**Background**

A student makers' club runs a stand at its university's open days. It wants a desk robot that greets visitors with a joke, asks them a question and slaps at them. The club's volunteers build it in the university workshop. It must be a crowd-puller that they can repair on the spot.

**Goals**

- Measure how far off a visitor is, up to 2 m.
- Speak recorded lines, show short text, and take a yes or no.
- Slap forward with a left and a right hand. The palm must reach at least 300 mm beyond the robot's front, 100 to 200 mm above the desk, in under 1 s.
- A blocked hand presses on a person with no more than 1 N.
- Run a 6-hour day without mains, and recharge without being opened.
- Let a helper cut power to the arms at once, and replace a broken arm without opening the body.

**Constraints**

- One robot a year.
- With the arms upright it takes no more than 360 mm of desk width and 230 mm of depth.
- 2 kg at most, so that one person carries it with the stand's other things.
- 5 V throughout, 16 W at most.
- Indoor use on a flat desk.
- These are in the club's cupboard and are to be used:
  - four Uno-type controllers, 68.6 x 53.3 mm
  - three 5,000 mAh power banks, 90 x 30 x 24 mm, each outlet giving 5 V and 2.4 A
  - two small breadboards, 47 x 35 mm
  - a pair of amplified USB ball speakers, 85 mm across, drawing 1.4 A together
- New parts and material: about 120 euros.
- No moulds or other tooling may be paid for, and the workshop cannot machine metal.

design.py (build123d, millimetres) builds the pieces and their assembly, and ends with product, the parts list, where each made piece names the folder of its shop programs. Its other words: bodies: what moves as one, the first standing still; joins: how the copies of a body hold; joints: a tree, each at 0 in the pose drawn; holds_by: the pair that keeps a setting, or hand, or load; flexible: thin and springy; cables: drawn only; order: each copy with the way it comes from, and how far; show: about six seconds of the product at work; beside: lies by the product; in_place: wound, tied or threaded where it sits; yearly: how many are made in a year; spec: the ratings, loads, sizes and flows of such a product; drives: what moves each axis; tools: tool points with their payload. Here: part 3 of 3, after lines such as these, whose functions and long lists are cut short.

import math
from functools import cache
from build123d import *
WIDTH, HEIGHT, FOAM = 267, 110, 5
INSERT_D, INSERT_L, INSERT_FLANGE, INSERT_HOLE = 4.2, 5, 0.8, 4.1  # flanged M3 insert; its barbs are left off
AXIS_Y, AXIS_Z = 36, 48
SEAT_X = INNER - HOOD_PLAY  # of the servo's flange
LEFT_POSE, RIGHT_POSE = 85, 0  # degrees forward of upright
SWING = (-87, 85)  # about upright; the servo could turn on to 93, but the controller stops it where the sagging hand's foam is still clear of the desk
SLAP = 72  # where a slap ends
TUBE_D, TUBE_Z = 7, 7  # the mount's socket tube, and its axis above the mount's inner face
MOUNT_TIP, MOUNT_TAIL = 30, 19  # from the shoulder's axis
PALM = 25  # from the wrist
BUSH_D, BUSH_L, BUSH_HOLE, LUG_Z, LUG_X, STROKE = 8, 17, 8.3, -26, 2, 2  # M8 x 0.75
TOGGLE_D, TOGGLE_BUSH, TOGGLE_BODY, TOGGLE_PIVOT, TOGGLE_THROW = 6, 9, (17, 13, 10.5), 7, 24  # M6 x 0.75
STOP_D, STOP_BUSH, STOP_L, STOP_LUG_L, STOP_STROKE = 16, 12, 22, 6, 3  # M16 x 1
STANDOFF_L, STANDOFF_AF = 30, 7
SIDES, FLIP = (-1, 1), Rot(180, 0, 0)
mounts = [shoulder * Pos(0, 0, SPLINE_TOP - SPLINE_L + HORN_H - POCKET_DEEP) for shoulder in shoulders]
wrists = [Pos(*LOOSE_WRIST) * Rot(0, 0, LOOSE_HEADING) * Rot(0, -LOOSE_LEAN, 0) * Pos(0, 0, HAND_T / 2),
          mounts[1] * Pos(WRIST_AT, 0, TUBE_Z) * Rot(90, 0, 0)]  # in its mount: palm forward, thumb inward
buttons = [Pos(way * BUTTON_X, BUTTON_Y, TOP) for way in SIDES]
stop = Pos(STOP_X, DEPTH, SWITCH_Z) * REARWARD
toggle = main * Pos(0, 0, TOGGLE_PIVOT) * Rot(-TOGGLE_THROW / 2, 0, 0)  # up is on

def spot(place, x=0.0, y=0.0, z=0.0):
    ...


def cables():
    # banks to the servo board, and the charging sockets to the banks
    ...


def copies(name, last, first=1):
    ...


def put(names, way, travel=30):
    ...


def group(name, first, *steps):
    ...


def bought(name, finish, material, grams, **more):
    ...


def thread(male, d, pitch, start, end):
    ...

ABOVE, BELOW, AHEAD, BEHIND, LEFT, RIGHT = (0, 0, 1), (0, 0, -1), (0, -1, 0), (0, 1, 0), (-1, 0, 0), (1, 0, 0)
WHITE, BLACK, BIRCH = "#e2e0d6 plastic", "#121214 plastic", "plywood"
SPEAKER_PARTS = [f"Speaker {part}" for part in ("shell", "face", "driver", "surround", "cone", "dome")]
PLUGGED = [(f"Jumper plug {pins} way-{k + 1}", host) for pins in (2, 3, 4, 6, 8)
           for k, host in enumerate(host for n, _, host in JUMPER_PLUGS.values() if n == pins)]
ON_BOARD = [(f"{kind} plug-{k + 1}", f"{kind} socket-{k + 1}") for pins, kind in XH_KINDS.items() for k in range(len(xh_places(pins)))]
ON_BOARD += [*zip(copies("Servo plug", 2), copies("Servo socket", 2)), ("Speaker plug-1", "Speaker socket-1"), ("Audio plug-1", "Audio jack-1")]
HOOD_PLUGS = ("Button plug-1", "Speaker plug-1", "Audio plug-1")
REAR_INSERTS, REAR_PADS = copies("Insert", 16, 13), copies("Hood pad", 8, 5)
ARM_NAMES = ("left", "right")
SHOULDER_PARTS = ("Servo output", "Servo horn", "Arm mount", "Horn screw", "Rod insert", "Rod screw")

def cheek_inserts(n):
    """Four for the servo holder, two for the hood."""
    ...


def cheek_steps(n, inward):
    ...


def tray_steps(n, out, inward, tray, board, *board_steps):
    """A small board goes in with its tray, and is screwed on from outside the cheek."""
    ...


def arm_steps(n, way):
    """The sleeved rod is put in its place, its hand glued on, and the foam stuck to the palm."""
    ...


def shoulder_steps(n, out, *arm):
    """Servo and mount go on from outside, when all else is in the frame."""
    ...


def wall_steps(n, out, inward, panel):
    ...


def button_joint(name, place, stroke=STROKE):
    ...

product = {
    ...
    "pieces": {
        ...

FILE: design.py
        "Reader plug": bought("crimp plug 6 way, 2.54 mm", BLACK, "PA6", 0.8),
        **{f"Jumper plug {pins} way": bought(f"jumper wire pin plug {pins} way, 2.54 mm", BLACK, "PA6", 0.15 * pins) for pins in (2, 3, 4, 6, 8)},
        "Standoff": bought("nylon hexagon spacer M4 x 30, tapped through", "white plastic", "PA6", 1.1, **thread(False, 4, 0.7, 0, STANDOFF_L)),
        "Insert": bought("flanged brass insert M3 x 5, knurled and barbed, for wood", "brass", "brass C360", 0.5, **thread(False, 3, 0.5, INSERT_FLANGE, -INSERT_L)),
        "Button spacer": bought("nylon spacer M8, 12 x 5", "white plastic", "PA6", 0.3),
        "Button lead clip": bought("nylon P-clip 3.2", "white plastic", "PA6", 0.4),
        "Standoff screw": {"bought": "ISO10642 M4x25"},
        "Shelf screw": {"bought": "ISO7045 M4x12"},
        "Hood screw": {"bought": "ISO7045 M3x16"},
        "Holder screw": {"bought": "ISO7045 M3x10"},
        "Horn screw": {"bought": "ISO7045 M2.5x12", "finish": "blackened steel"},
        "Rod insert": {"bought": "INSERT M2x3"},
        "Rod screw": {"bought": "ISO4026 M2x5", "finish": "blackened steel"},
        "Charge socket screw": {"bought": "ISO7045 M3x6"},
        "Button nut": {"bought": "ISO4035 M8x0.75"},
        "Main switch nut": {"bought": "ISO4035 M6x0.75"},
        "Base screw": {"bought": "WOOD 3x12"},
        **{name: {"bought": "TAPPING 2.9x13"} for name in ("Tray screw", "Switch plate screw")},
        **{name: {"bought": "TAPPING 2.9x8"} for name in ("Controller screw", "Clip screw")},
        "Servo screw": {"bought": "TAPPING 2.2x9.5"},
        "Board screw": {"bought": "TAPPING 2.2x6.5"},
        "Ranger screw": {"bought": "TAPPING 1.7x6"},
    },
    "bodies": {
        "box": ["Base-1"],
        "left arm": [f"{name}-1" for name in SHOULDER_PARTS],
        "right arm": [f"{name}-2" for name in (*SHOULDER_PARTS, "Rod", "Sleeve", "Hand", "Palm pad")],
        "yes button": ["Button cap-1"], "no button": ["Button cap-2"], "stop button": ["Stop switch cap-1"], "main switch": ["Main switch lever-1"],
    },
    "joins": [
        *[[f"Cheek-{n}", other, "glue"] for n in (1, 2) for other in ("Base-1", "Back frame-1")],
        *[[insert, f"Cheek-{n}", "press"] for n in (1, 2) for insert in cheek_inserts(n)],
        *[[insert, "Back frame-1", "press"] for insert in REAR_INSERTS],
        *[["Top panel-1", other, "glue"] for other in ("Bridge-1", "Front panel-1", *copies("Speaker shell", 2))],
        *[["Rear panel-1", pad, "glue"] for pad in REAR_PADS],
        ["Front panel-1", "Bridge-1", "glue"],
        *[[panel, other, "glue"] for n, panel in enumerate(("Left panel-1", "Right panel-1"), 1)
          for other in ("Front panel-1", "Top panel-1", "Bridge-1", *copies("Hood pad", 2 * n, 2 * n - 1))],
        *[[f"{a}-{n}", f"{b}-{n}", "glue"] for n in (1, 2) for a, b in zip(SPEAKER_PARTS, SPEAKER_PARTS[1:])],
        ["Amplifier-1", "Speaker shell-2", "glue"],
        *[[f"Rod insert-{n}", f"Arm mount-{n}", "press"] for n in (1, 2)],
        # The sleeve is shrunk on its rod, not glued; the hand is glued to the sleeve
        *[[f"{a}-{n}", f"{b}-{n}", "glue"] for n in (1, 2) for a, b in (("Sleeve", "Rod"), ("Sleeve", "Hand"), ("Palm pad", "Hand"))],
        # The screws that a slap shakes have a removable thread-locker, not glue
        *[[f"Horn screw-{n}", f"Servo output-{n}", "glue"] for n in (1, 2)],
        *[[f"Holder screw-{n}", f"Insert-{n}", "glue"] for n in range(1, 9)],
        *[[f"Breadboard-{n}", "Base-1", "glue"] for n in (1, 2)],  # by their adhesive backs
        ["Strap-1", "Bank cradle-1", "tie"],  # closed by its hooks and loops round cradle and banks
        *[[part, "Servo board-1", "solder"] for _, part in ON_BOARD],
        # Plugs, card and leaded parts are no press fits: spring contacts hold them, and they pull out by hand
        *[[plug, host, "press"] for plug, host in PLUGGED + ON_BOARD],
        *[[f"{plug}-{n}", f"Power bank-{n}", "press"] for plug in ("USB A plug", "Charge plug") for n in (1, 2, 3)],
        *[[f"USB B plug-{n}", f"Controller-{n}", "press"] for n in (1, 2, 3, 4)],
        *[[f"{plug}-1", f"{socket}-1", "press"] for plug, socket in (
            ("Display plug", "Display board"), ("Ranger plug", "Ranger board"), ("Reader plug", "Card reader"),
            ("Memory card", "Card reader"), ("Trimmer", "Breadboard"), ("Backlight resistor", "Breadboard"))],
    ],
    "joints": [
        *[{"name": f"{side} shoulder", "type": "hinge", "on": "box", "moves": f"{side} arm", "at": [way * SEAT_X, AXIS_Y, AXIS_Z], "axis": [1, 0, 0],
           "range": [end - pose for end in SWING]} for side, way, pose in zip(ARM_NAMES, SIDES, (LEFT_POSE, RIGHT_POSE))],
        button_joint("yes button", buttons[0]), button_joint("no button", buttons[1]), button_joint("stop button", stop, STOP_STROKE),
        {"name": "main switch", "type": "hinge", "on": "box", "moves": "main switch", "at": list(toggle.position), "axis": [1, 0, 0], "range": [-TOGGLE_THROW, 0],
         "holds_by": ["Main switch lever-1", "Main switch body-1"]},
    ],
    # The servo stalls at 0.18 N m (1.8 kg cm) and turns 60 degrees in 0.1 s; its running torque is an estimate.
    # The rod is a spring of 4 Hz and a knock must stay soft, so the servo controller eases each slap over 0.9 s and ends it at 72 degrees, 165 above the desk.
    # It never drives a hand past 85 degrees. A level arm asks 0.03 N m and a slap 0.012 more, which is 16 MPa in the rod. Without power the arms sink.
    "drives": [{"joint": f"{side} shoulder", "by": [f"Servo case-{n}", f"Servo output-{n}"], "rated": 0.08, "peak": 0.18, "speed": 600}
               for n, side in enumerate(ARM_NAMES, 1)],
    # A hand carries nothing. The left mount's load is its own arm of 10 g, which, once fitted, asks as much of its servo as the right one does.
    "tools": [{"on": "Arm mount-1", "at": list(spot(mounts[0], MOUNT_TIP, 0, TUBE_Z)), "payload_kg": 0.01},
              {"on": "Hand-2", "at": list(spot(wrists[1], PALM)), "payload_kg": 0}],
    # The two arms are alike, and plug into their mounts. The left one is out, and lies on the desk before the robot.
    # To fit it: slacken the set screw, push the rod home in its socket, turn the palm to the front and tighten the screw; nothing is taken apart.
    "beside": ["Rod-1", "Sleeve-1", "Hand-1", "Palm pad-1"],

    # Rails, all 5 V, one to a bank, with their plus poles apart. Each comes in at the servo board and passes a pole of the main switch, on J6:
    #   bank 1 (2.4 A) to J3: all four controllers from J7 to J10, 0.33 A with display, ranger and reader, for 9 hours; they start and stop together;
    #   bank 2 (2.4 A) to J2: the speakers from J13, 1.4 A at full output; their ground meets the others' only through the audio lead's sleeve;
    #   bank 3 (2.4 A) to J1: the 2 A fuse, main switch, stop switch, and the servos on J4 (left) and J5 (right), 1.4 A with both stalled.
    #   The banks are alike, and J1, J2 and J3 each take 5 V on pin 1 and its return on pin 2; J7 to J10 have one pin order, too.
    #   So plugs changed among them do no harm. Supply wires are 22 AWG.
    # Each bank is charged through its own socket in the switch plate.
    # Servos: pulses come from D9 and D10 of the servo controller through J11. Each servo holds its own driver and position potentiometer, and has no brake.
    #   The stop switch cuts both. D11 reads their rail: when it drops, the pulses end, and after the release they wait for a top button.
    # Serial ring on D0 and D1 at 250 kbaud, through the board: master, servo controller, card controller, sound controller, master.
    #   Each link has 220 ohm (R10 to R13). An Uno's USB chip pulls its D0 up through 1 kohm, so a sent low arrives as
    #   0.1 + 4.9 x 220 / 1220 = 1.0 V, where 1.5 V is allowed, and the sender sinks 4 mA; a high arrives as 5 V. A shorted link takes 23 mA at most.
    #   The clips use 16 of the 25 kB/s on the link from card to sound. To program a controller, its serial plug is pulled and a computer takes its USB socket.
    # Master: display on D2 to D7, ranger on D8 and D9, buttons from D11 and D12 through J11 and J12 to ground, on the chip's own pull-ups.
    # Card controller: reader on D10 to D13; it passes the clips on at 16 kB/s.
    # Sound controller: D9 and D10 through J11 and 47 kohm each to the 3.5 mm socket J14, and so to the amplifier, which drives both balls.
    # The hood's three plugs (J12, J13, J14) go in from the rear once it is screwed down, and come out before it is lifted.
    # Bought leads are drawn only as long as their way; the rest is coiled and tied
    "cables": cables(),
    "order": [
        {"put": ["Base-1"]}, *cheek_steps(1, RIGHT), *cheek_steps(2, LEFT),
        group("switches", "Switch plate-1", put(["Stop switch body-1", "Stop switch cap-1"], BEHIND, 40), put("Stop switch nut-1", AHEAD),
              {"put": ["Main switch body-1", "Main switch lever-1"], "path": [[0, -TOGGLE_BUSH - 1, 0], list(-20 * toggle.z_axis.direction)]},
              {"put": ["Main switch nut-1"], "path": [[0, TOGGLE_BUSH - 1, 0], list(20 * toggle.z_axis.direction)]},
              put(copies("Charge socket", 3), AHEAD), put(copies("Charge socket screw", 6), BEHIND)),
        group("back", "Back frame-1", put(REAR_INSERTS, AHEAD), put("@switches", BEHIND), put(copies("Switch plate screw", 2), AHEAD)),
        put("@back", BEHIND, 50),
        put(copies("Controller tray", 2), ABOVE, 110), put(copies("Base screw", 8, 5), ABOVE),
        # The strap is wound round cradle and banks on the bench, while its groove lies open
        group("banks", "Bank cradle-1", put(copies("Power bank", 3), ABOVE), {"put": ["Strap-1"], "in_place": "tied"}),
        put("@banks", BEHIND, 130), put(copies("Standoff screw", 4), BELOW), put(copies("Standoff", 4), ABOVE),
        put("Shelf-1", ABOVE, 80), put(copies("Shelf screw", 4), ABOVE),
        group("face", "Front carrier-1",
              put(["Display board-1", "Display bezel-1", "Display glass-1"], BEHIND, 40), put(copies("Board screw", 4), BEHIND),
              put(["Ranger board-1", *copies("Ranger can", 2), *copies("Ranger mesh", 2)], BEHIND), put(copies("Ranger screw", 4), BEHIND),
              put(["Display plug-1", "Ranger plug-1"], BEHIND)),
        put("@face", AHEAD, 50), put(copies("Base screw", 4), ABOVE),
        put(copies("Controller", 4), ABOVE, 100), put(copies("Controller screw", 12), ABOVE, 50),
        put(copies("Breadboard", 2), AHEAD, 50), put(["Trimmer-1", "Backlight resistor-1"], ABOVE),
        *[put(plug, ABOVE) for plug, _ in PLUGGED],
        *tray_steps(1, LEFT, RIGHT, "Reader tray", "Card reader-1"),
        *tray_steps(2, RIGHT, LEFT, "Servo board tray", "@servo board", group("servo board", "Servo board-1", put([socket for _, socket in ON_BOARD], LEFT))),
        *shoulder_steps(1, LEFT), *shoulder_steps(2, RIGHT, *arm_steps(2, wrists[1].x_axis.direction)),
        put("Reader plug-1", RIGHT, 12), put("Memory card-1", BEHIND), put([plug for plug, _ in ON_BOARD if plug not in HOOD_PLUGS], LEFT, 15),
        put([*copies("USB A plug", 3), *copies("Charge plug", 3), *copies("USB B plug", 4)], BEHIND, 50),
        group("hood", "Bridge-1", put("Top panel-1", ABOVE), put("Front panel-1", AHEAD),
              *wall_steps(1, LEFT, RIGHT, "Left panel"), *wall_steps(2, RIGHT, LEFT, "Right panel"),
              put(copies("Button spacer", 2), ABOVE), *[put([f"Button body-{n}", f"Button cap-{n}"], ABOVE, 40) for n in (1, 2)], put(copies("Button nut", 2), BELOW),
              put("Button lead clip-1", BELOW), put("Clip screw-1", BELOW),
              put([f"{part}-1" for part in SPEAKER_PARTS], ABOVE), put([*[f"{part}-2" for part in SPEAKER_PARTS], "Amplifier-1"], ABOVE)),
        put("@hood", ABOVE, HEIGHT), put(copies("Hood screw", 2), LEFT), put(copies("Hood screw", 4, 3), RIGHT),
        put("Button plug-1", LEFT, 15), put(["Speaker plug-1", "Audio plug-1"], BEHIND, 60),
        group("rear", "Rear panel-1", put(REAR_PADS, AHEAD)), put("@rear", BEHIND, 40), put(copies("Hood screw", 8, 5), BEHIND),
        *arm_steps(1, ABOVE),
    ],
    "show": [
        {"light": True, "seconds": 0.3},
        {"move": {"left shoulder": -LEFT_POSE}, "seconds": 0.7},
        {"move": {"no button": -STROKE}, "seconds": 0.3},
        {"move": {"no button": 0}, "seconds": 0.3},
        {"move": {"right shoulder": -30, "left shoulder": -LEFT_POSE - 30}, "seconds": 0.6},
        {"move": {"right shoulder": SLAP}, "seconds": 0.9},
        {"move": {"right shoulder": -30, "left shoulder": SLAP - LEFT_POSE}, "seconds": 0.9},
        {"move": {"right shoulder": SLAP, "left shoulder": -LEFT_POSE - 30}, "seconds": 0.9},
        {"move": {"right shoulder": 0, "left shoulder": 0}, "seconds": 1.1},
    ],
    # A stalled servo presses its hand with 0.47 N.
    "spec": {"grams": 1400, "volts": 5, "watts": 16,
             "loads": [{"on": "Hand-2", "newtons": 0.47, "way": list(BEHIND), "at": list(spot(wrists[1], PALM))}]},
}
